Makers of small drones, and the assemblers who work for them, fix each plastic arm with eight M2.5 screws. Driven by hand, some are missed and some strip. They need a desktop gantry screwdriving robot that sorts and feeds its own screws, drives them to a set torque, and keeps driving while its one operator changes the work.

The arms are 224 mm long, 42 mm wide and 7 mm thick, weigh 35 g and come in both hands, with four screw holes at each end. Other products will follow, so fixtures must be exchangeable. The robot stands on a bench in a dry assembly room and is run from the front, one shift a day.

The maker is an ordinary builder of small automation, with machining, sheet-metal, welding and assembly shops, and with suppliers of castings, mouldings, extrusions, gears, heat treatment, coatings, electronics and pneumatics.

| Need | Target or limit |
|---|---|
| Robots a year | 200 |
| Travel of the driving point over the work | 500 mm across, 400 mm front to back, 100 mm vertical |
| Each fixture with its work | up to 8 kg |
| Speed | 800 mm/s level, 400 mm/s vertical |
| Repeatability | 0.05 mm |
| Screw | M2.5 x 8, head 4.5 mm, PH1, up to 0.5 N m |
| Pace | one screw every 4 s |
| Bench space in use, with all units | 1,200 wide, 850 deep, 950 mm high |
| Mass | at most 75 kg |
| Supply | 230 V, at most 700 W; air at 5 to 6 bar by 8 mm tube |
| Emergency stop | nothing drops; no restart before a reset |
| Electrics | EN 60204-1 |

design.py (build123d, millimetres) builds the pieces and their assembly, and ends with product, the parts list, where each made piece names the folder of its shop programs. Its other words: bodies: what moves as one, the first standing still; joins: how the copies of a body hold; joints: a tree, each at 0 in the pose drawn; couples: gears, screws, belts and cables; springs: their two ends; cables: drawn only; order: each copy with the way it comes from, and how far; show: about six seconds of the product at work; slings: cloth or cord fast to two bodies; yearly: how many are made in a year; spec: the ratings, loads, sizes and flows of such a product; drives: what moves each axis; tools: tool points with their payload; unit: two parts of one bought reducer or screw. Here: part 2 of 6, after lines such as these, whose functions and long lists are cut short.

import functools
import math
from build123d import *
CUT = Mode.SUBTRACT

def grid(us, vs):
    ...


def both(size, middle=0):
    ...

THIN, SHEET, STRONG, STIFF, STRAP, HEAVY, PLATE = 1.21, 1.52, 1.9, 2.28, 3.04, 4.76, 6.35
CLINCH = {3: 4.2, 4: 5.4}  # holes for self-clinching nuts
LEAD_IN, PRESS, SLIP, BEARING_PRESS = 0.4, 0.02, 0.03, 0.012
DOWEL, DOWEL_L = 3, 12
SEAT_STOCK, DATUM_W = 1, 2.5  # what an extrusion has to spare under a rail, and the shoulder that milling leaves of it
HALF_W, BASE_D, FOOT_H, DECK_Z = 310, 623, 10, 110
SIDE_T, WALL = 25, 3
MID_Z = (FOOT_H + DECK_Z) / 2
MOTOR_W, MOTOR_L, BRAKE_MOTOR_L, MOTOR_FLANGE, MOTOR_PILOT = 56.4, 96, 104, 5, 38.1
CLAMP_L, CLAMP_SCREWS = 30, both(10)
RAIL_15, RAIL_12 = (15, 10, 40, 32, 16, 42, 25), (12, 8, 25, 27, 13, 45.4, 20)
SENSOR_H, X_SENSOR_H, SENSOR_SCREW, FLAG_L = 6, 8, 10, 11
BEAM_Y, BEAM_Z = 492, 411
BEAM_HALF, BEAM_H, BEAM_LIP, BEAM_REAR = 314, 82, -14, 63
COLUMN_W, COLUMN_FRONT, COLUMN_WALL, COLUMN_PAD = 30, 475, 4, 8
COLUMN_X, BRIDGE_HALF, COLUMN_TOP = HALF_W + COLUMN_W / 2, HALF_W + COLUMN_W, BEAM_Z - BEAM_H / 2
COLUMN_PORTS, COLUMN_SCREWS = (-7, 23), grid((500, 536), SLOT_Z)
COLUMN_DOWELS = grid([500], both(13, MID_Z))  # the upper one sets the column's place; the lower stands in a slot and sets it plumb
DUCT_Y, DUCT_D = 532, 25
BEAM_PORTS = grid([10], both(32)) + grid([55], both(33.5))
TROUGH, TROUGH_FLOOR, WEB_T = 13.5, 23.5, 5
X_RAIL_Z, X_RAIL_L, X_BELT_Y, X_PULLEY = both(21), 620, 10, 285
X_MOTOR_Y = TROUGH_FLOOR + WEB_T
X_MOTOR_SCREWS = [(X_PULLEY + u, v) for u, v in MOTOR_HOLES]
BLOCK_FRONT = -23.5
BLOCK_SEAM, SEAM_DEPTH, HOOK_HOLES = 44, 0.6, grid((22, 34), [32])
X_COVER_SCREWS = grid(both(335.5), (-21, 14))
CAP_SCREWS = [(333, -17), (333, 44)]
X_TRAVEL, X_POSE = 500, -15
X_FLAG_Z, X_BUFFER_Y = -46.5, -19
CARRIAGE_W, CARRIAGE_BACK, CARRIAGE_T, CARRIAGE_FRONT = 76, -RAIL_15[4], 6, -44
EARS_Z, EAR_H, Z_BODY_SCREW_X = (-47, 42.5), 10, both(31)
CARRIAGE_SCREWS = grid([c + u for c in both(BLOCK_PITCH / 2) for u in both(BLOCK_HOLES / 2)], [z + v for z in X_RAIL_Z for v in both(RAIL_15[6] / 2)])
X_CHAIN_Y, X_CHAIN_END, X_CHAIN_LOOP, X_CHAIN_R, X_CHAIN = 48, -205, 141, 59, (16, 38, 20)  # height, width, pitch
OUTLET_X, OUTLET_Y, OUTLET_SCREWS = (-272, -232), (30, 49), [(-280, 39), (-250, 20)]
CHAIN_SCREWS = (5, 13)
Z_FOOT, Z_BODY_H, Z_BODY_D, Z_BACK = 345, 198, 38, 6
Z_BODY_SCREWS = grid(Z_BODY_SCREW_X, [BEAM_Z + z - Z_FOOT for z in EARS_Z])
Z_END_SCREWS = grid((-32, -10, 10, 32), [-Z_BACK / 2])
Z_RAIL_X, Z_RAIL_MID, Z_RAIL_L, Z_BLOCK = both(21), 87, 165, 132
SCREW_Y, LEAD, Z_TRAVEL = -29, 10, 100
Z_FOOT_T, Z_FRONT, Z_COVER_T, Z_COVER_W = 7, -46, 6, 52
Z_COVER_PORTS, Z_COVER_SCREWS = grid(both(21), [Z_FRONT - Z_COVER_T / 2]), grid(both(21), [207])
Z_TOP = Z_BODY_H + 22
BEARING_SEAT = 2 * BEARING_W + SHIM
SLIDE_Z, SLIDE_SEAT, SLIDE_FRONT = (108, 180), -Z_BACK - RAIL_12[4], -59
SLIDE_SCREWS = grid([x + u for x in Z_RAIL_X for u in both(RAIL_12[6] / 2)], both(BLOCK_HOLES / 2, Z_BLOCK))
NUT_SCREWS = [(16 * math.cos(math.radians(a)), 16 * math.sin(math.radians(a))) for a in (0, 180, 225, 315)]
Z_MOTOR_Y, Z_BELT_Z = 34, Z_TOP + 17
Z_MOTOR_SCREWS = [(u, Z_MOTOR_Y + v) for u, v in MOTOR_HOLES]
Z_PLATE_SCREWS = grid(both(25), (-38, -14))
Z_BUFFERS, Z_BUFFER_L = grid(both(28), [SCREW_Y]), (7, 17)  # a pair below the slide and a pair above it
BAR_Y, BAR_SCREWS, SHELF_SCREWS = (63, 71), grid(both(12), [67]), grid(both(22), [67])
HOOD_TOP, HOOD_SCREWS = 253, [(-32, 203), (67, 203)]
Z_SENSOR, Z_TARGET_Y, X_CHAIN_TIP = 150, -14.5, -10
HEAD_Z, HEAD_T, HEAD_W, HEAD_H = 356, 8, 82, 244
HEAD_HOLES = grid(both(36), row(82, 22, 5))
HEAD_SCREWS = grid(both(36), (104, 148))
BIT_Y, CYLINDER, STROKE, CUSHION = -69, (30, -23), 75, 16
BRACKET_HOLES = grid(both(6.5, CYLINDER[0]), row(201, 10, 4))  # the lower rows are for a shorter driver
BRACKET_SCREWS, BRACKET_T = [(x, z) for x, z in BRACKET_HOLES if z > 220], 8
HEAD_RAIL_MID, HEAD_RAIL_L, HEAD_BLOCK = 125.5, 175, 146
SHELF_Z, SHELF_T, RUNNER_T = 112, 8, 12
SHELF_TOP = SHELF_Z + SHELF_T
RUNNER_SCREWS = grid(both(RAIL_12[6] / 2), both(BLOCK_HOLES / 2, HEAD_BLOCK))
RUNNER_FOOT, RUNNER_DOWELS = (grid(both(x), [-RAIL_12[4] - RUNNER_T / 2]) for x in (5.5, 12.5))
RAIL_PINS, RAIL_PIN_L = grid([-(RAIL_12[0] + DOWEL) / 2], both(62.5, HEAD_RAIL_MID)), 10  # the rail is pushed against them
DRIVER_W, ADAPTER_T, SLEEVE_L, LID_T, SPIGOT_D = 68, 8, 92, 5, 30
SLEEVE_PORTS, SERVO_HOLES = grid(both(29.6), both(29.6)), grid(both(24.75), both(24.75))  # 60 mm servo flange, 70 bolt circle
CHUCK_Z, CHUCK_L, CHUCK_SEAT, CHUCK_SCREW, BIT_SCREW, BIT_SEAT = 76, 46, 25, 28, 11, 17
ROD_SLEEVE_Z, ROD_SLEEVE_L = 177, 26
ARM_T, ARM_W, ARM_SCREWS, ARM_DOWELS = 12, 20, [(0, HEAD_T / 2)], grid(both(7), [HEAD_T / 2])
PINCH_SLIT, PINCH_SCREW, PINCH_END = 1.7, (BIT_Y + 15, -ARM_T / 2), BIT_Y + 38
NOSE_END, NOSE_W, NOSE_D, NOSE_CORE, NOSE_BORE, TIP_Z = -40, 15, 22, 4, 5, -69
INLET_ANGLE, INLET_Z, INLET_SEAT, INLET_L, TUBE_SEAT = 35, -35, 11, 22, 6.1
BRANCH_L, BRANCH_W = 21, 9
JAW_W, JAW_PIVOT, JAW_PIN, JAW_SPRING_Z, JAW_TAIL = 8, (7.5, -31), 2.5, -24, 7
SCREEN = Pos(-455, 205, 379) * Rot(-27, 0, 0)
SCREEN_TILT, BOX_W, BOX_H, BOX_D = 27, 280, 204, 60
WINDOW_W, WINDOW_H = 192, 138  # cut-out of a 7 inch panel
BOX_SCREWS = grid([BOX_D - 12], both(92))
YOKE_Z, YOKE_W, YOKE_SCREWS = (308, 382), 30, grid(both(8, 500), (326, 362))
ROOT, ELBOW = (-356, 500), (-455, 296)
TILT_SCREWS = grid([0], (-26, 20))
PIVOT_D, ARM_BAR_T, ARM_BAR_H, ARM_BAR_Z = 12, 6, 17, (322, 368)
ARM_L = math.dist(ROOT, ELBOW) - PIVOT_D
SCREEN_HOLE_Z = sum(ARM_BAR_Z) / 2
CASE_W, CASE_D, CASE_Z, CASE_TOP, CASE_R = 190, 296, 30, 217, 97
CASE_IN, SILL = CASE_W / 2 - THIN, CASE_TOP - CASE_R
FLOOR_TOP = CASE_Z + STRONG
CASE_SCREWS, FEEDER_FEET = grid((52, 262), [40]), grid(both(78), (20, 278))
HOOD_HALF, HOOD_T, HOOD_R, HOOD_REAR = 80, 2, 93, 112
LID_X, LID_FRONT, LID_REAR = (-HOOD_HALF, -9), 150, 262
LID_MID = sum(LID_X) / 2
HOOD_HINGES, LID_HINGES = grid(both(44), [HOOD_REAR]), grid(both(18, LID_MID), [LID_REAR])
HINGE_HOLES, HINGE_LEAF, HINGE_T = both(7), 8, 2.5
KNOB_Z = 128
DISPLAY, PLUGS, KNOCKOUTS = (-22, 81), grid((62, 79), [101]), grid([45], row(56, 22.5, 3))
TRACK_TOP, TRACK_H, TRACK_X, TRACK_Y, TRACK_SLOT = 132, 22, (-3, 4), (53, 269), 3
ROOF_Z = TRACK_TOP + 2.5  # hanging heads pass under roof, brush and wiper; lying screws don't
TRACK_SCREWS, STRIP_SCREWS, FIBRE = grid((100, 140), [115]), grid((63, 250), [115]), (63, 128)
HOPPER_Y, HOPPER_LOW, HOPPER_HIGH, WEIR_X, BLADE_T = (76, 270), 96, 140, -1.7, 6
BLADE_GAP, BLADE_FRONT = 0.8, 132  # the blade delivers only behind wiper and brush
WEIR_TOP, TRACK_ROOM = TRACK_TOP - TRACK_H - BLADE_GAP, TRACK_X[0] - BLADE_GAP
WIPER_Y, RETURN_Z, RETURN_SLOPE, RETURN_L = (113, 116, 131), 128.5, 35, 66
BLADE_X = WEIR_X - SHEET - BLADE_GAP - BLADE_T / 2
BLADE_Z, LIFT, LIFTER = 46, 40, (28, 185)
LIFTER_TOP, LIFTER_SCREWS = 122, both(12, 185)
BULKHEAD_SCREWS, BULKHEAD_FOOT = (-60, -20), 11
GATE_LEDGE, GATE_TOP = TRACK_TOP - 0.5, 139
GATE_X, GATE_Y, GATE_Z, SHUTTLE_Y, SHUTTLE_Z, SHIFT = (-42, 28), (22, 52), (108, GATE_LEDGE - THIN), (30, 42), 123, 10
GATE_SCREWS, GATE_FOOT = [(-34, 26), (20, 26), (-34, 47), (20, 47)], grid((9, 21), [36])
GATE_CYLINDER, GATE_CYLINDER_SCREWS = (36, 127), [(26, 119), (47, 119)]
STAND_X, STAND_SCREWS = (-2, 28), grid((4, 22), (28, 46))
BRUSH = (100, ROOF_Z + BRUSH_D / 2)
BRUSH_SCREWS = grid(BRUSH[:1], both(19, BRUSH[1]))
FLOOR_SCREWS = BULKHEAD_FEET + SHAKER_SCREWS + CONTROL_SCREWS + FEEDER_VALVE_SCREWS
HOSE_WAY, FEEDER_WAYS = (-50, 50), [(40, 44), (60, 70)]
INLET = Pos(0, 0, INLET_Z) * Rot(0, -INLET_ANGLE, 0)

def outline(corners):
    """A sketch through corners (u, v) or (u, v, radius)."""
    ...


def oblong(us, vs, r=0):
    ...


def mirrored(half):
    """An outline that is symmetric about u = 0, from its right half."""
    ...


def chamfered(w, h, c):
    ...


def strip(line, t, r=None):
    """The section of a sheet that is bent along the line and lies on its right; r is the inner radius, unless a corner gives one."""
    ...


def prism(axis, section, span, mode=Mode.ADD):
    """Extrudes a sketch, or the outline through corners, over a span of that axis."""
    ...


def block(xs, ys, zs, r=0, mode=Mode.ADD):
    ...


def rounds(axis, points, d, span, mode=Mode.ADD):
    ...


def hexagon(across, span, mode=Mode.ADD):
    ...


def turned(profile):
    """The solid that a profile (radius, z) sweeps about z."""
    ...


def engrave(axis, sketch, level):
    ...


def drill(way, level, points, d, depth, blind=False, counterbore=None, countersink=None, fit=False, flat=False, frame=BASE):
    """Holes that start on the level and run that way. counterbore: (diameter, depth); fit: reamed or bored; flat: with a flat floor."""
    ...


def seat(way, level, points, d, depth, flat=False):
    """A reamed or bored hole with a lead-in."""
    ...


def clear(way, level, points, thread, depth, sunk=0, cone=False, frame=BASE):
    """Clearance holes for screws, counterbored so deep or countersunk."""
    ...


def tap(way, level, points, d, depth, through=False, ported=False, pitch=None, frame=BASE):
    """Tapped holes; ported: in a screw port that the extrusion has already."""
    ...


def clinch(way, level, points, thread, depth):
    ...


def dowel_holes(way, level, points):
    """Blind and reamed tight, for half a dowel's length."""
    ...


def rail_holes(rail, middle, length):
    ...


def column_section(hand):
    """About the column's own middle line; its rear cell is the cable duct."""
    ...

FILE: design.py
def column(hand):
    inward, outward = ("-X", "+X")[::hand]
    inside, outside = -hand * COLUMN_W / 2, hand * COLUMN_W / 2
    screws = [(y - BEAM_Y, z) for y, z in COLUMN_SCREWS]
    (slot_y, slot_z), dowel = [(y - BEAM_Y, z) for y, z in COLUMN_DOWELS]
    with BuildPart() as post:
        prism("Z", column_section(hand), (FOOT_H, COLUMN_TOP))
        prism("X", oblong(both(2.53, slot_y), both(3.5, slot_z), 2.5), (inside, inside + hand * COLUMN_WALL), CUT)
        tap("-Z", COLUMN_TOP, grid([0], COLUMN_PORTS), 6, 18, ported=True)
        clear(outward, inside, screws, 5, COLUMN_WALL)
        seat(outward, inside, [dowel], 5 + SLIP, COLUMN_WALL)
        drill(inward, outside, screws[:2], 9.5, COLUMN_PAD)
        drill(inward, outside, screws[2:], 9.5, COLUMN_WALL)
        if hand < 0:
            drill(outward, inside, [(DUCT_Y - BEAM_Y, MID_Z)], DUCT_D, COLUMN_WALL)
            drill(inward, outside, [(DUCT_Y + 6 - BEAM_Y, SCREEN_HOLE_Z)], 12, COLUMN_WALL)
            tap(inward, outside, [(y - BEAM_Y, z) for y, z in YOKE_SCREWS], 5, COLUMN_PAD, through=True)
    return post.part


def make_right_column():
    return column(1)


def make_left_column():
    return column(-1)


X_SEATS = [both(RAIL_15[0] / 2, z) for z in X_RAIL_Z]


def beam_section():
    """Rail seats either side of a trough for the belt; behind the web, a cell for motor and cables."""
    half, inner = BEAM_H / 2, BEAM_H / 2 - WALL
    with BuildSketch() as section:
        add(outline(oblong((BEAM_LIP, BEAM_REAR), both(half), 1.4)))
        add(outline([(u, hand * v) for hand, way in ((1, 1), (-1, -1)) for u, v in [(BEAM_LIP, inner), (-3, inner), (-3, 34), (0, 34), (0, TROUGH), (TROUGH_FLOOR, TROUGH)][::way]]), mode=CUT)
        add(outline(oblong((X_MOTOR_Y, BEAM_REAR - WALL), both(inner), 1)), mode=CUT)
        for hand in (-1, 1):
            add(outline(oblong((6, TROUGH_FLOOR), (hand * (TROUGH + WALL), hand * inner), 1)), mode=CUT)
        for zs in ((X_SEATS[0][0] - DATUM_W, X_SEATS[0][1]), X_SEATS[1]):
            add(outline(oblong((-SEAT_STOCK, 0), zs)))
        with Locations(*BEAM_PORTS):
            Circle(4.6)
        with Locations(*grid([8], both(35.5)), *grid([58], both(36))):  # gussets of the ports
            Rectangle(6, 6)
        with Locations(*BEAM_PORTS):
            Circle(2.1, mode=CUT)
        with Locations(*grid((0, 26), [half])):  # lines along the top
            Rectangle(3, 1.6, mode=CUT)
    return section.sketch


X_WIRE_HOLES = (235, -215)  # for the motor's and the home switch's leads


def make_beam():
    half = BEAM_H / 2
    with BuildPart() as beam:
        prism("X", beam_section(), both(BEAM_HALF))
        for zs in X_SEATS:  # milled in one set-up; the lower rail lies against a shoulder, and the carriage sets the upper one to it
            block(both(BEAM_HALF), (-SEAT_STOCK, 0), zs, mode=CUT)
        prism("Y", oblong((X_PULLEY - 30, BEAM_HALF + 9), both(28.7), 5), (BEAM_REAR - WALL, BEAM_REAR), CUT)  # for the motor
        rounds("Y", [(X_PULLEY, 0)], MOTOR_PILOT + 0.1, (X_MOTOR_Y - 2, X_MOTOR_Y), CUT)
        rounds("Y", [(X_PULLEY, 0)], 26, (TROUGH_FLOOR, X_MOTOR_Y), CUT)
        block(OUTLET_X, OUTLET_Y, (half - WALL, half), 5, CUT)
        tap("-Y", X_MOTOR_Y, X_MOTOR_SCREWS, 4, WEB_T, through=True)
        tap("+Y", 0, grid(rail_holes(RAIL_15, 0, X_RAIL_L), X_RAIL_Z), 3, 6, through=True)
        tap("-Z", half, OUTLET_SCREWS + [(X_CHAIN_END + s, X_CHAIN_Y) for s in CHAIN_SCREWS], 3, WALL, through=True)
        tap("+Z", -half, [(-X_TRAVEL / 2, SENSOR_SCREW)], 3, 7, through=True)
        drill("-Y", BEAM_REAR, [(X_WIRE_HOLES[0], 0)], 12, WALL)
        drill("+Z", -half, [(X_WIRE_HOLES[1], 40)], 12, WALL)
        for way, end in (("+X", -BEAM_HALF), ("-X", BEAM_HALF)):
            tap(way, end, BEAM_PORTS, 5, 14, ported=True)
    return beam.part


def end_block(hand):
    inward, outward = ("-X", "+X")[::hand]
    half, length = BEAM_H / 2, BRIDGE_HALF - BEAM_HALF
    with BuildPart() as end:
        block((hand * BEAM_HALF, hand * BRIDGE_HALF), (BLOCK_FRONT, BEAM_REAR), both(half))
        if hand < 0:  # cable way from column to beam, and the belt's tension bolt
            prism("X", oblong((29.5, 50), (-half - 9, 20), 5), (-BEAM_HALF, -BRIDGE_HALF + 4), CUT)
            clear(inward, -BRIDGE_HALF, [(X_BELT_Y, 0)], 4, length, sunk=11)
        else:  # for a teach pendant's hook
            tap(inward, BRIDGE_HALF, HOOK_HOLES, 4, 5)
        prism("Z", [(hand * (BRIDGE_HALF - SEAM_DEPTH), BLOCK_SEAM), *grid([hand * BRIDGE_HALF], both(SEAM_DEPTH, BLOCK_SEAM))], both(half), CUT)
        clear(inward, hand * BRIDGE_HALF, BEAM_PORTS, 5, length, sunk=8)
        clear("-Z", half, grid([hand * COLUMN_X], COLUMN_PORTS), 6, BEAM_H, sunk=17)
        tap("-Z", half, [(hand * x, y) for x, y in CAP_SCREWS], 3, 6)
        tap("+Y", BLOCK_FRONT, [(x, z) for x, z in X_COVER_SCREWS if x * hand > 0], 4, 7)
        tap(outward, hand * BEAM_HALF, [(X_BUFFER_Y, 0)], 4, 7)
    return end.part


def make_right_end_block():
    return end_block(1)


def make_left_end_block():
    return end_block(-1)


def make_beam_cap():
    with BuildPart() as cap:
        block(both((BRIDGE_HALF - BEAM_HALF) / 2), (BLOCK_FRONT, BEAM_REAR), both(THIN / 2), 1)
        clear("-Z", THIN / 2, [(x - (BRIDGE_HALF + BEAM_HALF) / 2, y) for x, y in CAP_SCREWS], 3, THIN)
    return cap.part


def make_outlet_plate():
    with BuildPart() as plate:
        block((OUTLET_X[0] - 14, OUTLET_X[1] + 4), (14, OUTLET_Y[1] + 6), (0, THIN), 3)
        block(OUTLET_X, OUTLET_Y, (0, THIN), 5, CUT)
        clear("-Z", THIN, OUTLET_SCREWS, 3, THIN)
    return plate.part


X_COVER_Z, X_COVER_T = (-BEAM_H / 2, 31), 6.5


def x_cover_section():
    """Crowned, with a groove along its back between the flats that lie on the end blocks."""
    low, high = X_COVER_Z
    with BuildSketch() as section:
        with BuildLine():
            Polyline((BLOCK_FRONT - 3, low), (BLOCK_FRONT, low), (BLOCK_FRONT, high), (BLOCK_FRONT - 3, high))
            ThreePointArc((BLOCK_FRONT - 3, high), (BLOCK_FRONT - X_COVER_T, (low + high) / 2), (BLOCK_FRONT - 3, low))
        make_face()
        with Locations((BLOCK_FRONT, -3.5)):
            RectangleRounded(7, 22, 2, mode=CUT)
    return section.sketch


def make_x_cover():
    with BuildPart() as cover:
        prism("X", x_cover_section(), both(BRIDGE_HALF + 1))
        clear("+Y", BLOCK_FRONT - X_COVER_T, X_COVER_SCREWS, 4, X_COVER_T, sunk=4)
    return cover.part


def make_x_carriage():
    """Its ears reach forward above and below the cover."""
    face = CARRIAGE_BACK - CARRIAGE_T
    with BuildPart() as carriage:
        block(both(CARRIAGE_W / 2), (face, CARRIAGE_BACK), (EARS_Z[0] - EAR_H / 2, EARS_Z[1] + EAR_H / 2))
        for z in EARS_Z:
            block(both(CARRIAGE_W / 2), (CARRIAGE_FRONT, face), both(EAR_H / 2, z))
        clear("+Y", face, CARRIAGE_SCREWS + grid(CLAMP_SCREWS, [0]), 3, CARRIAGE_T, sunk=3.3)
        tap("+Y", CARRIAGE_FRONT, grid(Z_BODY_SCREW_X, EARS_Z), 4, 10)
        clear("+Y", CARRIAGE_FRONT, [(0, X_FLAG_Z)], 3, CARRIAGE_BACK - CARRIAGE_FRONT, sunk=14)
    return carriage.part


# ======== Z module

Z_SEATS = [both(RAIL_12[0] / 2, x) for x in Z_RAIL_X]


def z_body_section():
    half = CARRIAGE_W / 2
    with BuildSketch() as section:
        add(outline(mirrored([(half, 0, 1), (half, -Z_BODY_D, 1), (half - WALL, -Z_BODY_D, 1), (half - WALL, -Z_BACK)])))
        for xs in ((Z_SEATS[0][0], Z_SEATS[0][1] + DATUM_W), Z_SEATS[1]):
            add(outline(oblong(xs, (-Z_BACK - SEAT_STOCK, -Z_BACK))))
        with Locations(*grid(both(half), (-9, -30))):  # lines along the sides
            Rectangle(1.6, 2, mode=CUT)
    return section.sketch


Z_WIRE_HOLE = 180


def make_z_body():
    with BuildPart() as body:
        prism("Z", z_body_section(), (0, Z_BODY_H))
        for xs in Z_SEATS:  # milled in one set-up; the left rail lies against a shoulder
            block(xs, (-Z_BACK - SEAT_STOCK, -Z_BACK), (0, Z_BODY_H), mode=CUT)
        clear("+Y", -Z_BACK, Z_BODY_SCREWS, 4, Z_BACK, sunk=2.5)
        tap("-Y", 0, grid(Z_RAIL_X, rail_holes(RAIL_12, Z_RAIL_MID, Z_RAIL_L)) + [(0, Z_SENSOR + SENSOR_SCREW)], 3, Z_BACK, through=True)
        drill("-Y", 0, [(0, Z_WIRE_HOLE)], 18, Z_BACK)
        for way, end in (("+Z", 0), ("-Z", Z_BODY_H)):
            tap(way, end, Z_END_SCREWS, 3, 8)
    return body.part


def make_z_foot():
    half, front = CARRIAGE_W / 2, Z_FRONT - Z_COVER_T
    with BuildPart() as foot:
        prism("Z", mirrored([(half, 0, 1), (half, -Z_BODY_D - 2, 2), (Z_COVER_W / 2 + 1, front, 2)]), (-Z_FOOT_T, 0))
        seat("-Z", 0, [(0, SCREW_Y)], 16 - BEARING_PRESS, 5, flat=True)  # floating bearing 688
        drill("-Z", -5, [(0, SCREW_Y)], 13, Z_FOOT_T - 5)
        clear("+Z", -Z_FOOT_T, Z_END_SCREWS + Z_COVER_PORTS, 3, Z_FOOT_T, cone=True)
        tap("-Z", 0, Z_BUFFERS, 4, Z_FOOT_T, through=True)
    return foot.part


def make_z_bearing_block():
    height = Z_TOP - Z_BODY_H
    with BuildPart() as housing:
        block(both(CARRIAGE_W / 2), (Z_FRONT, 2), (Z_BODY_H, Z_TOP))
        seat("-Z", Z_TOP, [(0, SCREW_Y)], 22, BEARING_SEAT, flat=True)
        drill("-Z", Z_TOP - BEARING_SEAT, [(0, SCREW_Y)], 19, height - BEARING_SEAT)
        clear("-Z", Z_TOP, Z_END_SCREWS, 3, height, sunk=4)
        tap("-Z", Z_TOP, Z_PLATE_SCREWS, 4, 8)
        tap("+Z", Z_BODY_H, Z_BUFFERS, 4, 7)
        tap("+Y", Z_FRONT, Z_COVER_SCREWS, 3, 5.5)
        for way, hand in (("-X", 1), ("+X", -1)):
            tap(way, hand * CARRIAGE_W / 2, HOOD_SCREWS[:1], 3, 5)
    return housing.part


def make_z_motor_plate():  # holds the bearings down; the motor slides in it to tighten the belt
    with BuildPart() as plate:
        block(both(CARRIAGE_W / 2 - 2), (Z_FRONT + 2, BAR_Y[1]), (0, PLATE), 2)
        block(both(MOTOR_PILOT / 2 + 0.2), both(MOTOR_PILOT / 2 + 1.7, Z_MOTOR_Y), (0, PLATE), MOTOR_PILOT / 2, CUT)
        for x, y in Z_MOTOR_SCREWS:
            block(both(2.3, x), both(3.8, y), (0, PLATE), 2.25, CUT)
        drill("-Z", PLATE, [(0, SCREW_Y)], 19, PLATE)
        clear("-Z", PLATE, Z_PLATE_SCREWS, 4, PLATE)
        clear("-Z", PLATE, BAR_SCREWS, 3, PLATE)
    return plate.part


def make_chain_bar():
    with BuildPart() as bar:
        block(both(CARRIAGE_W / 2), BAR_Y, (Z_BODY_H, Z_TOP))
        tap("-Z", Z_TOP, BAR_SCREWS, 3, 7)
        tap("+Z", Z_BODY_H, SHELF_SCREWS, 3, 7)
        for way, hand in (("-X", 1), ("+X", -1)):
            tap(way, hand * CARRIAGE_W / 2, HOOD_SCREWS[1:], 3, 5)
    return bar.part


CHAIN_SHELF_SCREWS = [(X_CHAIN_TIP + s, X_CHAIN_Y - CARRIAGE_FRONT) for s in CHAIN_SCREWS]


def make_chain_shelf():
    with BuildPart() as shelf:
        prism("Z", [(-28, BAR_Y[0], 2), (28, BAR_Y[0], 2), (28, 76, 2), (9, 76, 2), (9, 108, 3), (-28, 108, 3)], (-STRAP, 0))
        clear("-Z", 0, SHELF_SCREWS, 3, STRAP)
        tap("-Z", 0, CHAIN_SHELF_SCREWS, 3, STRAP, through=True)
    return shelf.part


def make_z_hood():
    half, front, rear, bend = CARRIAGE_W / 2 + THIN, Z_FRONT, BAR_Y[1] + THIN + 0.3, 2 * THIN
    with BuildPart() as hood:
        prism("Y", strip([(-half, Z_BODY_H), (-half, HOOD_TOP), (half, HOOD_TOP), (half, Z_BODY_H)], THIN), (front + bend, rear - bend))
        prism("X", strip([(front, Z_TOP + 0.5), (front, HOOD_TOP), (rear, HOOD_TOP), (rear, Z_TOP + 0.5)], THIN), both(half - bend))
        for x in both(half - THIN / 2):  # the sides run on to close the corners
            block(both(THIN / 2, x), (front, rear), (Z_BODY_H, HOOD_TOP - bend - 1))
        for way, hand in (("-X", 1), ("+X", -1)):
            clear(way, hand * half, HOOD_SCREWS, 3, THIN)
    return hood.part


def z_cover_section():
    back, front = Z_FRONT, Z_FRONT - Z_COVER_T
    with BuildSketch() as section:
        add(outline(mirrored([(Z_COVER_W / 2, back), (Z_COVER_W / 2, front, 2), (16, front, 0.5), (14, front + 2.5, 0.5)])))
    return section.sketch


def make_z_cover():
    with BuildPart() as cover:
        prism("Z", z_cover_section(), (0, Z_TOP))
        tap("+Z", 0, Z_COVER_PORTS, 3, 7)
        clear("+Y", Z_FRONT - Z_COVER_T, Z_COVER_SCREWS, 3, Z_COVER_T, cone=True)
    return cover.part


def make_z_slide():
    """Carries the ball nut; its ears pass either side of the cover."""
    face, low, high = Z_FRONT + 1, *SLIDE_Z
    with BuildPart() as slide:
        block(both(34.5), (face, SLIDE_SEAT), SLIDE_Z)
        prism("Y", mirrored([(5, Z_SENSOR - 6, 2), (5, high - 24, 3.3), (34.5, high - 24), (34.5, high)]), (SLIDE_SEAT, Z_TARGET_Y))
        block(both(HEAD_W / 2), (SLIDE_FRONT, -Z_BODY_D - 1), SLIDE_Z)
        block(both(Z_COVER_W / 2 + 0.7), (SLIDE_FRONT, face), SLIDE_Z, mode=CUT)
        seat("-Z", high, [(0, SCREW_Y)], 24, 23, flat=True)
        drill("+Z", low, [(0, SCREW_Y)], 14, high - low - 23)
        tap("-Z", high, [(u, SCREW_Y + v) for u, v in NUT_SCREWS], 4, 8)
        tap("-Y", Z_TARGET_Y, [(0, Z_SENSOR)], 3, 7.7, through=True)  # a steel screw's head trips the home switch
        clear("+Y", face, [p for p in SLIDE_SCREWS if abs(p[0]) < 20], 3, SLIDE_SEAT - face, sunk=SLIDE_SEAT - face - 22)
        clear("+Y", SLIDE_FRONT, [p for p in SLIDE_SCREWS if abs(p[0]) > 20], 3, SLIDE_SEAT - SLIDE_FRONT, sunk=SLIDE_SEAT - SLIDE_FRONT - 22)
        tap("+Y", SLIDE_FRONT, [(x, z + HEAD_Z - Z_FOOT) for x, z in HEAD_SCREWS], 4, 10)
    return slide.part


# ======== Head

def make_head_plate():
    with BuildPart() as plate:
        prism("Y", mirrored([(11, 0), (11, 28, 5), (17, 34, 2), (17, 73, 8), (HEAD_W / 2, 73, 4), (HEAD_W / 2, HEAD_H, 4)]), (0, HEAD_T))
        clear("+Y", 0, HEAD_HOLES, 4, HEAD_T, sunk=4.5)
        tap("+Y", 0, BRACKET_HOLES + grid([0], rail_holes(RAIL_12, HEAD_RAIL_MID, HEAD_RAIL_L)), 3, HEAD_T, through=True)
        seat("+Y", 0, RAIL_PINS, DOWEL - PRESS, HEAD_T)
        tap("+Z", 0, ARM_SCREWS, 5, 11)
        dowel_holes("+Z", 0, ARM_DOWELS)
    return plate.part


def make_cylinder_bracket():
    x, y = CYLINDER
    top = HEAD_H - 1
    with BuildPart() as bracket:
        block(both(11, x), (-BRACKET_T, 0), (top - 28, top))
        block(both(11, x), (y - 11.5, 0), (top - BRACKET_T, top))
        tap("-Z", top, [CYLINDER], 16, BRACKET_T, through=True, pitch=1.5)  # ISO 6432 nose, M16 x 1.5
        clear("+Y", -BRACKET_T, BRACKET_SCREWS, 3, BRACKET_T)
    return bracket.part


def make_driver_runner():
    back = -RAIL_12[4]
    with BuildPart() as runner:
        prism("Y", mirrored([(16, SHELF_TOP), (16, HEAD_BLOCK + 22, 2)]), (back - RUNNER_T, back + 2))
        block((-RAIL_12[3] / 2, 16), (back, back + 2), (SHELF_TOP, HEAD_BLOCK + 22), mode=CUT)  # leaves a lip that lies against the rail block
        clear("+Y", back - RUNNER_T, RUNNER_SCREWS, 3, RUNNER_T, sunk=5)
        tap("+Z", SHELF_TOP, RUNNER_FOOT, 4, 9)
        dowel_holes("+Z", SHELF_TOP, RUNNER_DOWELS)
    return runner.part


def make_driver_shelf():
    half, back = DRIVER_W / 2, -RAIL_12[4]
    with BuildPart() as shelf:
        prism("Z", [(-half, BIT_Y - half, 3), (half, BIT_Y - half, 3), (half, -38, 6), (38, -32, 3), (38, back, 3), (-16, back, 2), (-half, BIT_Y + half, 3)], (SHELF_Z, SHELF_TOP))
        seat("-Z", SHELF_TOP, [(0, BIT_Y)], SPIGOT_D, SHELF_T)
        seat("-Z", SHELF_TOP, [CYLINDER], 5, SHELF_T)
        seat("-Z", SHELF_TOP, RUNNER_DOWELS, DOWEL + SLIP, SHELF_T)
        clear("+Z", SHELF_Z, RUNNER_FOOT, 4, SHELF_T, sunk=4.2)
        clear("+Z", SHELF_Z, [(u, BIT_Y + v) for u, v in SLEEVE_PORTS], 3, SHELF_T, sunk=3.5)
    return shelf.part


def make_driver_adapter():
    with BuildPart() as adapter:
        prism("Z", chamfered(DRIVER_W, DRIVER_W, 3), (0, ADAPTER_T))
        rounds("Z", [(0, 0)], SPIGOT_D - 0.06, (-2.5, 0))
        seat("-Z", ADAPTER_T, [(0, 0)], 50, 3.5, flat=True)  # pilot of the 60 mm servo
        drill("-Z", ADAPTER_T - 3.5, [(0, 0)], 25, ADAPTER_T - 1)
        tap("-Z", ADAPTER_T, SERVO_HOLES, 4, ADAPTER_T, through=True)
        clear("-Z", ADAPTER_T, SLEEVE_PORTS, 3, ADAPTER_T)
    return adapter.part


def sleeve_section():
    with BuildSketch() as section:
        add(outline(chamfered(DRIVER_W, DRIVER_W, 3)))
        add(outline(chamfered(DRIVER_W - 4, DRIVER_W - 4, 9)), mode=CUT)
        with Locations(*SLEEVE_PORTS):
            Circle(1.25, mode=CUT)
    return section.sketch


def make_driver_sleeve():
    with BuildPart() as sleeve:
        prism("Z", sleeve_section(), (0, SLEEVE_L))
        for way, end in (("+Z", 0), ("-Z", SLEEVE_L)):
            tap(way, end, SLEEVE_PORTS, 3, 10, ported=True)
    return sleeve.part


def make_driver_lid():
    with BuildPart() as lid:
        prism("Z", chamfered(DRIVER_W, DRIVER_W, 3), (0, LID_T))
        clear("-Z", LID_T, SLEEVE_PORTS, 3, LID_T, cone=True)
        tap("-Z", LID_T, [(0, 0)], 16, LID_T, through=True, pitch=1.5)
    return lid.part


CHUCK_PROFILE = [(4, 0), (4.5, 0.5), (4.5, 7), (7, 7), (7.5, 7.5), (7.5, 16), (11, 16), (11.5, 16.5), (11.5, CHUCK_L - 0.5), (11, CHUCK_L)]


def make_chuck():
    with BuildPart() as chuck:
        add(turned([(0, 0), *CHUCK_PROFILE, (0, CHUCK_L)]))
        seat("-Z", CHUCK_L, [(0, 0)], 14, CHUCK_SEAT, flat=True)  # on the servo's shaft
        drill("+Z", 0, [(0, 0)], 4, CHUCK_L - CHUCK_SEAT, fit=True)  # 4 mm round bit
        tap("-Y", 11.5, [(0, CHUCK_SCREW)], 4, 6, through=True)
        tap("-Y", 7.5, [(0, BIT_SCREW)], 3, 6.4, through=True)
    return chuck.part


ROD_L, ROD_THREAD, ROD_RELIEF, ROD_TOP_THREAD, WASHER_T = 80, 9, 1.5, 17, 1.6
ROD_PROFILE = [(1.5, -ROD_THREAD), (2, 0.5 - ROD_THREAD), (2, -ROD_RELIEF), (1.5, -ROD_RELIEF), (1.5, 0), (2.47, 0), (2.47, SHELF_T + CUSHION), (3, SHELF_T + CUSHION), (3, ROD_L - 0.6), (2.4, ROD_L)]


def make_push_rod():
    """Lifts the driver by its nut and presses it down through the spring."""
    with BuildPart() as rod:
        add(turned([(0, -ROD_THREAD), *ROD_PROFILE, (0, ROD_L)]))
    return rod.part


def coil(outer, wire, length):
    with BuildPart() as spring:
        add(turned(oblong((outer / 2 - wire, outer / 2), (0, length))))
    return spring.part


CUSHION_SPRING, JAW_SPRING = (8.4, 0.9, ROD_SLEEVE_Z - SHELF_TOP), (3, 0.4, JAW_TAIL - NOSE_CORE + 2)  # outside, wire, fitted length


def make_cushion_spring():
    return coil(*CUSHION_SPRING)


def make_jaw_spring():
    return coil(*JAW_SPRING)


def make_nose_arm():
    """A screw across the slit pinches the nose's spigot."""
    with BuildPart() as arm:
        prism("Z", mirrored([(ARM_W / 2, HEAD_T + 1.5, 1), (ARM_W / 2, BIT_Y - ARM_W / 2, ARM_W / 2 - 1)]), (-ARM_T, 0))
        block(both(PINCH_SLIT / 2), (BIT_Y, PINCH_END), (-ARM_T, 0), mode=CUT)
        drill("+Z", -ARM_T, [(0, PINCH_END)], 5, ARM_T)
        seat("+Z", -ARM_T, [(0, BIT_Y)], 10, ARM_T)
        seat("+Z", -ARM_T, ARM_DOWELS, DOWEL + SLIP, ARM_T)
        clear("+Z", -ARM_T, ARM_SCREWS, 5, ARM_T, sunk=5.5)
        clear("-X", ARM_W / 2, [PINCH_SCREW], 4, (ARM_W - PINCH_SLIT) / 2)
        tap("+X", -ARM_W / 2, [PINCH_SCREW], 4, (ARM_W - PINCH_SLIT) / 2, through=True)
    return arm.part

def branch_outline():
    """The boss round the slanted inlet, blended into the nose's side."""
    sin, cos, side = math.sin(math.radians(INLET_ANGLE)), math.cos(math.radians(INLET_ANGLE)), -NOSE_W / 2
    corner = (-BRANCH_L * sin - BRANCH_W / 2 * cos, INLET_Z + BRANCH_L * cos - BRANCH_W / 2 * sin)
    low, high = corner[1] - (side - corner[0]) * cos / sin, corner[1] + (side - corner[0]) * sin / cos
    return [(0, low - 3), (side, low - 3), (side, low, 3.3), (*corner, 0.5), (side, high, 3.3), (side, -ARM_T), (0, -ARM_T)]


def make_nose():
    """The screw arrives through the branch and drops into the jaws, which hang between the cheeks."""
    with BuildPart() as nose:
        prism("X", mirrored([(NOSE_D / 2 - 3, NOSE_END), (NOSE_D / 2, NOSE_END + 4), (NOSE_D / 2, -ARM_T - 6), (NOSE_D / 2 - 5, -ARM_T)]), both(NOSE_W / 2))
        prism("Y", branch_outline(), both(BRANCH_W / 2))
        for hand in (-1, 1):
            prism("Y", oblong(both(JAW_W / 2 + 0.1), (NOSE_END - 9, -ARM_T - 3), 3.3), (hand * NOSE_CORE, hand * NOSE_D), CUT)
        rounds("Z", [(0, 0)], 9.98, (-ARM_T, 0))
        drill("-Z", 0, [(0, 0)], NOSE_BORE, -NOSE_END, countersink=7)
        drill("-Z", BRANCH_L, [(0, 0)], TUBE_SEAT, BRANCH_L - INLET_SEAT, blind=True, frame=INLET)
        drill("-Z", INLET_SEAT, [(0, 0)], NOSE_BORE, INLET_SEAT - 1, blind=True, frame=INLET)
        drill("-X", NOSE_W / 2, grid(both(JAW_PIVOT[0]), JAW_PIVOT[1:]), JAW_PIN - PRESS, NOSE_W, countersink=JAW_PIN + LEAD_IN, fit=True)
    return nose.part


def make_hose_tube():
    with BuildPart() as tube:
        add(turned(oblong((NOSE_BORE / 2, 3), (0, INLET_L))))
        drill("-Z", INLET_L, [(0, 0)], NOSE_BORE, 1, countersink=5.7)  # leads the screw in
    return tube.part


# One round groove takes the 4.5 head of an M2.5 screw and then rises on a ramp to the shank, so that the head bears on its floor only. The screw waits with its point 2 mm out.
GROOVE_D, SHANK_DEPTH, RAMP_Z, RAMP_ANGLE, JAW_GAP = 4.76, 1.3, -62.5, 20, 0.05
RAMP = Pos(0, 0, RAMP_Z) * Rot(180 - RAMP_ANGLE, 0, 0)
JAW_FUNNEL = (6.35, NOSE_END + 0.5)  # a ball that opens the groove's mouth: width, middle


def make_jaw():
    """One half of the mouthpiece. Its spring shuts it against the nose's core, and the screw's head wedges it open."""
    y, z = JAW_PIVOT
    top = NOSE_END - 0.5
    back = [(JAW_GAP, TIP_Z), (2.6, TIP_Z), (3.7, TIP_Z + 3), (3.7, -51, 6), (10.5, -42, 3), (10.5, JAW_SPRING_Z + 3, 1.5)]
    face = [(JAW_TAIL - 1, JAW_SPRING_Z + 3), (JAW_TAIL - 1, z + 3, 2), (NOSE_CORE + 0.5, z), (NOSE_CORE, z - 4.5), (NOSE_CORE, z - 6), (NOSE_CORE + 1.3, top, 1.7), (JAW_GAP, top)]
    with BuildPart() as jaw:
        prism("X", back + face, both(JAW_W / 2))
        rounds("Z", [(0, 0)], GROOVE_D, (RAMP_Z, top), CUT)
        for d, middle in ((GROOVE_D, RAMP_Z), JAW_FUNNEL):
            with Locations((0, 0, middle)):
                Sphere(d / 2, mode=CUT)
        add(Solid.make_cylinder(GROOVE_D / 2, 10, Plane(RAMP)), mode=CUT)
        rounds("Z", [(0, SHANK_DEPTH - GROOVE_D / 2)], GROOVE_D, (TIP_Z, RAMP_Z), CUT)
        drill("-X", JAW_W / 2, [JAW_PIVOT], JAW_PIN + SLIP, JAW_W, countersink=JAW_PIN + 2 * LEAD_IN, fit=True)
        drill("+Y", JAW_TAIL - 1, [(0, JAW_SPRING_Z)], 3.4, 3, flat=True)
    return jaw.part


# ======== Screen

def make_screen_box():
    w, h, bend = BOX_W / 2, BOX_H / 2, 2 * THIN
    with BuildPart() as box:
        prism("Z", strip([(w, BOX_D), (w, 0), (-w, 0), (-w, BOX_D)], THIN), both(h - bend))
        prism("X", strip([(BOX_D, -h), (0, -h), (0, h), (BOX_D, h)], THIN), both(w - bend))
        for x in both(w - THIN / 2):  # the sides run on to close the corners
            block(both(THIN / 2, x), (bend + 1, BOX_D), both(h))
        prism("Y", oblong(both(WINDOW_W / 2), both(WINDOW_H / 2), 1), (0, THIN), CUT)
        block(both(20, 5), (30, 46), (-h, THIN - h), 4, CUT)  # cable slot
        for way, hand in (("-X", 1), ("+X", -1)):
            clear(way, hand * w, BOX_SCREWS, 3, THIN)
    return box.part


def make_screen_back():
    w = BOX_W / 2 - THIN
    with BuildPart() as back:
        prism("Z", strip([(-w, BOX_D - 19), (-w, BOX_D), (w, BOX_D), (w, BOX_D - 19)], STIFF), both(BOX_H / 2 - THIN - 0.4))
        clear("-Y", BOX_D, TILT_SCREWS, 4, STIFF)
        for way, hand in (("-X", 1), ("+X", -1)):
            clinch(way, hand * w, BOX_SCREWS, 3, STIFF)
    return back.part


def make_column_yoke():
    low, high = YOKE_Z
    web, tip = -BRIDGE_HALF - ROOT[0], -10
    with BuildPart() as yoke:
        prism("Y", strip([(tip, high), (web, high), (web, low), (tip, low)], HEAVY), both(YOKE_W / 2))
        clear("+X", web - HEAVY, [(y - ROOT[1], z) for y, z in YOKE_SCREWS], 5, HEAVY)
        clear("-Z", high, [(0, 0)], 6, HEAVY)
        clear("+Z", low, [(0, 0)], 6, HEAVY)
    return yoke.part


def make_arm_stop():  # welded to the column yoke's rear edge; the upper arm bar meets its end before the screen swings too far back
    top = YOKE_Z[1]
    with BuildPart() as stop:
        prism("Y", [(-40, top - 26, 3), (14, top - 26), (14, top, 8), (-40, top, 3)], (YOKE_W / 2, YOKE_W / 2 + HEAVY))
    return stop.part


def make_screen_yoke():  # its web lies on the leaning back of the box
    low, high = YOKE_Z
    back = Pos(-ELBOW[0], -ELBOW[1], 0) * SCREEN * Pos(0, BOX_D, 0)
    web = [back.position.Y + (z - back.position.Z) * math.tan(math.radians(SCREEN_TILT)) for z in YOKE_Z]
    with BuildPart() as yoke:
        prism("X", strip([(10, low), (web[0], low), (web[1], high), (10, high)], HEAVY), both(YOKE_W / 2))
        tap("+Y", 0, TILT_SCREWS, 4, HEAVY, through=True, frame=back)
        clear("-Z", high, [(0, 0)], 6, HEAVY)
        clear("+Z", low, [(0, 0)], 6, HEAVY)
    return yoke.part


WAVE_T = 0.5  # a wave washer over each tube keeps the pivot stiff
PIVOT_L, PIVOT_WALL = YOKE_Z[1] - YOKE_Z[0] - 2 * HEAVY - WAVE_T, 2.8


def make_pivot_tube():
    with BuildPart() as tube:
        add(turned(oblong((PIVOT_D / 2 - PIVOT_WALL, PIVOT_D / 2), (0, PIVOT_L))))
    return tube.part


def make_arm_bar():
    with BuildPart() as bar:
        block((0, ARM_L), both(ARM_BAR_T / 2), both(ARM_BAR_H / 2))
    return bar.part


# ======== Feeder

def hinge_holes(hinges, leaf):
    return [(x + u, y + leaf * HINGE_LEAF) for x, y in hinges for u in HINGE_HOLES]


def make_feeder_shell():
    """Front, rounded shoulders, top and back in one strip."""
    with BuildPart() as shell:
        prism("X", strip([(0, CASE_Z), (0, CASE_TOP, CASE_R - THIN), (CASE_D, CASE_TOP), (CASE_D, CASE_Z)], THIN), both(CASE_IN))
        block(both(HOOD_HALF + 0.5), (-1, HOOD_REAR + 0.5), (SILL, CASE_TOP), mode=CUT)
        block((LID_X[0] - 0.5, LID_X[1] + 0.5), (LID_FRONT - 0.5, LID_REAR + 0.5), (CASE_TOP - THIN, CASE_TOP), 2, CUT)  # to fill the hopper
        prism("Y", oblong(both(43, DISPLAY[0]), both(24, DISPLAY[1]), 1), (0, THIN), CUT)
        drill("+Y", 0, PLUGS, 12, THIN)
        drill("-Y", CASE_D, [HOSE_WAY] + FEEDER_WAYS, 12, THIN)
        clear("-Z", CASE_TOP, hinge_holes(HOOD_HINGES + LID_HINGES, 1), 3, THIN)
        engrave("Y", knockout_marks(), 0)
    return shell.part


KNOCKOUT_R, ARCH = 6, (71, 56, 12.5)


def knockout_marks():
    x, z, r = ARCH
    with BuildSketch() as marks:
        for size, mode in ((r + 0.15, Mode.ADD), (r - 0.15, CUT)):
            add(outline([(x - size, CASE_Z + 2), (x + size, CASE_Z + 2), (x + size, z + size, size - 0.01), (x - size, z + size, size - 0.01)]), mode=mode)
        with Locations(*KNOCKOUTS):
            Circle(KNOCKOUT_R + 0.15)
            Circle(KNOCKOUT_R - 0.15, mode=CUT)
    return marks.sketch


def feeder_side(extra):
    with BuildPart() as wall:
        prism("X", [(0, CASE_Z), (CASE_D, CASE_Z), (CASE_D, CASE_TOP, 2 * THIN), (0, CASE_TOP, CASE_R)], (0, THIN))
        clear("+X", 0, CASE_SCREWS + extra, 3, THIN)
    return wall.part


def make_feeder_right_side():
    return feeder_side([])


def make_feeder_left_side():
    return feeder_side(BRUSH_SCREWS)


def make_feeder_floor():
    with BuildPart() as floor:
        prism("Y", strip([(CASE_IN, CASE_Z + 17), (CASE_IN, CASE_Z), (-CASE_IN, CASE_Z), (-CASE_IN, CASE_Z + 17)], STRONG), (3, CASE_D - 3))
        clinch("-Z", FLOOR_TOP, FEEDER_FEET + FLOOR_SCREWS, 4, STRONG)
        clear("-Z", FLOOR_TOP, grid(LIFTER[:1], LIFTER_SCREWS) + STAND_SCREWS, 4, STRONG)
        for way, hand in (("-X", 1), ("+X", -1)):
            clinch(way, hand * CASE_IN, CASE_SCREWS, 3, STRONG)
    return floor.part


KNOB_SEAT = Pos(0, HOOD_R, CASE_TOP - HOOD_R) * Rot(-math.degrees(math.asin((KNOB_Z - CASE_TOP + HOOD_R) / HOOD_R)), 0, 0) * Pos(0, -HOOD_R, 0) * Rot(90, 0, 0)


def make_feeder_hood():
    with BuildPart() as hood:
        prism("X", strip([(0, SILL), (0, CASE_TOP, HOOD_R - HOOD_T), (HOOD_REAR - 0.5, CASE_TOP)], HOOD_T), both(HOOD_HALF))
        clear("-Z", CASE_TOP, hinge_holes(HOOD_HINGES, -1), 3, HOOD_T)
        clear("-Z", 0, [(0, 0)], 3, HOOD_T + 1, frame=KNOB_SEAT)
    return hood.part


def make_hopper_lid():
    with BuildPart() as lid:
        block(LID_X, (LID_FRONT, LID_REAR - 0.5), (0, THIN), 2)
        drill("-Z", THIN, [(LID_MID, LID_FRONT + 18)], 20, THIN)  # for a finger
        clear("-Z", THIN, hinge_holes(LID_HINGES, -1), 3, THIN)
    return lid.part


def make_lid_stop():
    with BuildPart() as stop:
        block(both(20, LID_MID), (LID_FRONT - 12, LID_FRONT + 5), (0, THIN), 2)
    return stop.part


def bulkhead(y, hand):
    """An end wall of the hopper, with a foot that points away from it."""
    with BuildPart() as wall:
        line = [(y + hand * (BULKHEAD_FOOT + 7), FLOOR_TOP), (y, FLOOR_TOP), (y, HOPPER_HIGH)]
        prism("X", strip(line[::hand], SHEET), (BULKHEAD_SCREWS[0] - 8, WEIR_X))
        block((-CASE_IN + 5, WEIR_X), (y, y + hand * SHEET), (FLOOR_TOP + 12, HOPPER_HIGH))
        if hand < 0:  # the track passes
            block((TRACK_ROOM, WEIR_X), (y, y - SHEET), (WEIR_TOP, HOPPER_HIGH), mode=CUT)
        else:  # shuts the track's rear end
            block((WEIR_X, FENCE_X + 1), (y, y + SHEET), (WEIR_TOP, HOPPER_HIGH))
        clear("-Z", FLOOR_TOP + SHEET, grid(BULKHEAD_SCREWS, [y + hand * BULKHEAD_FOOT]), 4, SHEET)
        drill("+Y" if hand > 0 else "-Y", y, [HOSE_WAY], 12, SHEET)
    return wall.part


def make_front_bulkhead():
    return bulkhead(HOPPER_Y[0], -1)


def make_rear_bulkhead():
    return bulkhead(HOPPER_Y[1], 1)


CHUTE_TOP, CHUTE_FOOT = (8 - CASE_IN, HOPPER_HIGH - 8), (BLADE_X - BLADE_T / 2 - BLADE_GAP, HOPPER_LOW)


def make_hopper_chute():
    with BuildPart() as chute:
        prism("Y", strip([(CHUTE_TOP[0], HOPPER_HIGH), CHUTE_TOP, CHUTE_FOOT, (CHUTE_FOOT[0], HOPPER_LOW - 9)], SHEET), HOPPER_Y)
    return chute.part


def make_return_plate():  # slopes under brush and wiper, and leads what they throw off back to the blade
    def down_to(z):
        return (RETURN_Z - z) / math.sin(math.radians(RETURN_SLOPE))

    edge, weir, step = CHUTE_FOOT[0], WEIR_X - SHEET, down_to(WEIR_TOP - 2)
    far = edge + (CHUTE_TOP[0] - edge) * (RETURN_Z - HOPPER_LOW) / (CHUTE_TOP[1] - HOPPER_LOW)
    with BuildPart() as plate:
        prism("Z", [(far, 0), (TRACK_ROOM, 0), (TRACK_ROOM, step), (weir, step), (weir, RETURN_L), (edge, RETURN_L), (edge, down_to(HOPPER_LOW))], (0, SHEET))
    return plate.part


def make_hopper_weir():  # the blade lifts screws along it and along the track's side above it
    with BuildPart() as weir:
        block((WEIR_X - SHEET, WEIR_X), HOPPER_Y, (HOPPER_LOW - 7, WEIR_TOP))
    return weir.part


BLADE_BEVEL = 3


def blade_section():
    return outline([(-BLADE_T / 2, BLADE_Z), (BLADE_T / 2, BLADE_Z), (BLADE_T / 2, HOPPER_LOW - BLADE_BEVEL), (-BLADE_T / 2, HOPPER_LOW)])


def make_lifter_blade():
    with BuildPart() as blade:
        prism("Y", blade_section(), (BLADE_FRONT, HOPPER_Y[1] - BLADE_GAP))
        tap("+Z", BLADE_Z, grid([0], LIFTER_SCREWS), 3, 8)
    return blade.part


def make_lifter_strap():
    with BuildPart() as strap:
        prism("Y", strip([(BLADE_X - 3.7, BLADE_Z), (12, BLADE_Z), (12, LIFTER_TOP + STRONG), (LIFTER[0] + 8, LIFTER_TOP + STRONG)], STRONG), both(18, LIFTER[1]))
        clear("-Z", BLADE_Z, grid([BLADE_X], LIFTER_SCREWS), 3, STRONG)
        clear("-Z", LIFTER_TOP + STRONG, grid(LIFTER[:1], LIFTER_SCREWS), 4, STRONG)
    return strap.part


TRACK_DEPTH, TRACK_BEVEL, FENCE_X, FENCE_TOP, ROOF_END = 8.5, 0.6, TRACK_X[1] + THIN, 146, BRUSH[0] - 9


def make_feeder_track():
    """Screws M2.5 x 8 with 4.5 heads hang in its slot. The rail toward the hopper is thin and bevelled, so that lying screws roll off it."""
    left, right = TRACK_X
    with BuildPart() as track:
        prism("Y", [(left, TRACK_TOP - TRACK_H), (right, TRACK_TOP - TRACK_H), (right, TRACK_TOP), (left + TRACK_BEVEL, TRACK_TOP), (left, TRACK_TOP - TRACK_BEVEL)], TRACK_Y)
        block(both(TRACK_SLOT / 2), TRACK_Y, (TRACK_TOP - TRACK_DEPTH, TRACK_TOP), mode=CUT)
        tap("+X", left, TRACK_SCREWS + STRIP_SCREWS + [FIBRE], 3, right - left, through=True)
    return track.part


def make_hold_down():
    """Roofs the track from the brush to the gate, and runs on beside it as a fence."""
    roof, low, rear = ROOF_Z + THIN, TRACK_TOP - TRACK_H, TRACK_Y[1]
    with BuildPart() as guard:
        prism("Y", strip([(TRACK_X[0], roof), (FENCE_X, roof), (FENCE_X, low)], THIN), (TRACK_Y[0], ROOF_END))
        fence = [(ROOF_END, low), (rear, low, 2), (rear, FENCE_TOP, 2), (ROOF_END + 2, FENCE_TOP, 2), (ROOF_END + 2, TRACK_TOP - 1), (ROOF_END, TRACK_TOP - 1)]
        prism("X", fence, (TRACK_X[1], FENCE_X))
        clear("-X", FENCE_X, TRACK_SCREWS + STRIP_SCREWS + [FIBRE], 3, THIN)
    return guard.part


def make_wiper():  # a wedge on the fence that ploughs lying screws over the thin rail
    (left, right), (front, shoulder, tip) = TRACK_X, WIPER_Y
    with BuildPart() as wiper:
        prism("Z", [(left, front), (right, front), (right, tip), (right - 0.4, tip), (left, shoulder)], (0, STRAP))
    return wiper.part


GATE_OUTLET, OUTLET_D, OUTLET_SEAT = (-SHIFT, SHUTTLE_Y[1] - 2.9), 5.5, 13
NOTCH_W, NOTCH_D, LEDGE_SLOT, LEDGE_TURN = 5, 4.65, 2.8, SHUTTLE_Y[1] - 2.7
SHUTTLE_END, SLIT_END, SLIT_W = GATE_X[0] + SHIFT + 3, -17, 1.6
SLIT_Z = both(SLIT_W / 2, GATE_LEDGE - THIN / 2)


def make_gate_body():
    """The escapement: one screw hangs in the shuttle's notch, is carried along the ledge to the outlet, drops into it and is blown down the hose."""
    with BuildPart() as gate:
        block(GATE_X, GATE_Y, GATE_Z)
        block(GATE_X, SHUTTLE_Y, (SHUTTLE_Z, GATE_Z[1]), mode=CUT)
        block(both(LEDGE_SLOT / 2 + 0.4), (SHUTTLE_Y[1], GATE_Y[1]), (SHUTTLE_Z, GATE_Z[1]), mode=CUT)
        drill("+Z", GATE_Z[0], [GATE_OUTLET], TUBE_SEAT, OUTLET_SEAT, blind=True)
        drill("+Z", GATE_Z[0], [GATE_OUTLET], OUTLET_D, SHUTTLE_Z - GATE_Z[0])
        tap("-Z", GATE_Z[1], GATE_SCREWS, 3, 6)
        clear("-Z", SHUTTLE_Z, GATE_FOOT, 4, SHUTTLE_Z - GATE_Z[0], sunk=4.5)
        tap("+X", GATE_X[0], GATE_CYLINDER_SCREWS, 3, 6)
    return gate.part


def make_gate_ledge():
    """Carries the track's slot on through the shuttle and round the corner, so that a screw hangs plumb by its head until it is over the outlet."""
    half, mouth = LEDGE_SLOT / 2, GATE_Y[1]
    slot = [(half + 0.3, mouth), (half, mouth - 1.5), (half, LEDGE_TURN - half, 1.3), (-SHIFT, LEDGE_TURN - half), (-SHIFT, LEDGE_TURN + half), (-half, LEDGE_TURN + half), (-half, mouth - 1.5), (-half - 0.3, mouth)]
    with BuildPart() as ledge:
        block(GATE_X, GATE_Y, (0, THIN))
        block((GATE_X[0], SLIT_END + 1), (SHUTTLE_Y[0] - 0.3, SHUTTLE_Y[1] + 0.3), (0, THIN), mode=CUT)
        prism("Z", slot, (0, THIN), CUT)
        rounds("Z", [GATE_OUTLET], OUTLET_D, (0, THIN), CUT)
        clear("-Z", THIN, GATE_SCREWS, 3, THIN)
    return ledge.part


def make_gate_shuttle():
    """Slit for the ledge: its notch takes the screw's head above that, and the shank below."""
    ys = (SHUTTLE_Y[0] + 0.25, SHUTTLE_Y[1] - 0.25)
    with BuildPart() as shuttle:
        block((SHUTTLE_END, SHIFT + 4), ys, (SHUTTLE_Z, ROOF_Z - 0.2))
        block(both(NOTCH_W / 2), both(NOTCH_D, ys[1]), (SHUTTLE_Z, ROOF_Z), 2.3, CUT)
        block((SLIT_END, GATE_X[1]), ys, SLIT_Z, mode=CUT)
        tap("+X", SHUTTLE_END, [GATE_CYLINDER], 4, 8)
    return shuttle.part


def make_gate_cover():
    with BuildPart() as cover:
        block(GATE_X, GATE_Y, (GATE_LEDGE, GATE_TOP))
        block(GATE_X, SHUTTLE_Y, (GATE_LEDGE, ROOF_Z), mode=CUT)
        block(both(2.8), (SHUTTLE_Y[1], GATE_Y[1]), (GATE_LEDGE, ROOF_Z), mode=CUT)
        clear("-Z", GATE_TOP, GATE_SCREWS, 3, GATE_TOP - GATE_LEDGE, sunk=3.3)
        tap("-Z", GATE_TOP, [GATE_OUTLET], 5, GATE_TOP - ROOF_Z, through=True)  # blast of air
    return cover.part


def make_gate_stand():  # a solid post, milled to height; it is screwed down with a gauge strip in the slots of gate and track
    with BuildPart() as stand:
        block(STAND_X, GATE_Y, (FLOOR_TOP, GATE_Z[0]))
        tap("+Z", FLOOR_TOP, STAND_SCREWS, 4, 10)
        tap("-Z", GATE_Z[0], GATE_FOOT, 4, 11)
    return stand.part


# ======== Bought: fasteners and bearings

HEADS = {  # across, high, key
    "ISO4762": {3: (5.5, 3, 2.5), 4: (7, 4, 3), 5: (8.5, 5, 4), 6: (10, 6, 5)},
    "ISO7380": {3: (5.7, 1.65, 2), 4: (7.6, 2.2, 2.5), 5: (9.5, 2.75, 3)},
    "ISO10642": {3: (6.72, 1.86, 2)},
    "ISO4026": {3: (3, 0, 1.5), 4: (4, 0, 2)},
}


@functools.cache
def make_screw(standard):
    kind, size = standard.split()
    d, length = map(int, size[1:].split("x"))
    across, high, key = HEADS[kind][d]
    r, top = across / 2, high * (kind in ("ISO4762", "ISO7380"))
    head = {
        "ISO4762": [(d / 2, 0), (r, 0), (r, 0.9 * high), (r - 0.1 * high, high)],
        "ISO7380": [(d / 2, 0), (r, 0), (r, 0.15 * high), (0.85 * r, 0.55 * high), (0.47 * r, high)],
        "ISO10642": [(d / 2, -high), (r, 0)],
        "ISO4026": [(d / 2, 0)],
    }[kind]
    with BuildPart() as screw:
        add(turned([(0, -length), (0.39 * d, -length), (d / 2, 0.11 * d - length), *head, (0, top)]))
        hexagon(key, (top - 0.55 * (high or d), top), CUT)
    return screw.part


def make_nut(d, across, high, collar=0):
    with BuildPart() as nut:
        hexagon(across, (0, high))
        if collar:
            rounds("Z", [(0, 0)], 0.9 * across, (high, high + collar))
        rounds("Z", [(0, 0)], d, (0, high + collar), CUT)
    return nut.part


def make_ring(bore, outside, width):
    with BuildPart() as ring:
        add(turned(oblong((bore / 2, outside / 2), (0, width))))
    return ring.part


def make_pin(d, length):
    with BuildPart() as pin:
        add(turned([(0, 0), (0.4 * d, 0), (d / 2, d / 10), (d / 2, length - d / 10), (0.4 * d, length), (0, length)]))
    return pin.part


def make_stud(d, length):
    with BuildPart() as rod:
        rounds("Z", [(0, 0)], d, (-length, 0))
    return rod.part


def make_clinch_nut(d):
    outside, high = {3: (6.3, 1.5), 4: (7.9, 2)}[d]
    with BuildPart() as nut:
        add(turned([(d / 2, -0.9), (CLINCH[d] / 2, -0.9), (CLINCH[d] / 2, 0), (outside / 2, 0), (outside / 2, high), (d / 2, high)]))
    return nut.part


def make_slot_nut():
    with BuildPart() as nut:
        block(both(6), both(5), (-4, 0), 1)
        rounds("Z", [(0, 0)], 5, (-4, 0), CUT)
    return nut.part


def make_foot(top, tip, high, thread, web):
    with BuildPart() as foot:
        add(turned([(thread, 0), (tip / 2, 0, 2), (top / 2, high), (thread / 2 + 0.2, high), (thread / 2 + 0.2, high - web), (thread, high - web)]))
    return foot.part


def make_buffer(length, d=8):
    with BuildPart() as buffer:
        add(turned([(0, -5), (2, -5), (2, 0), (d / 2, 0), (d / 2, length, 1.5), (0, length)]))
    return buffer.part
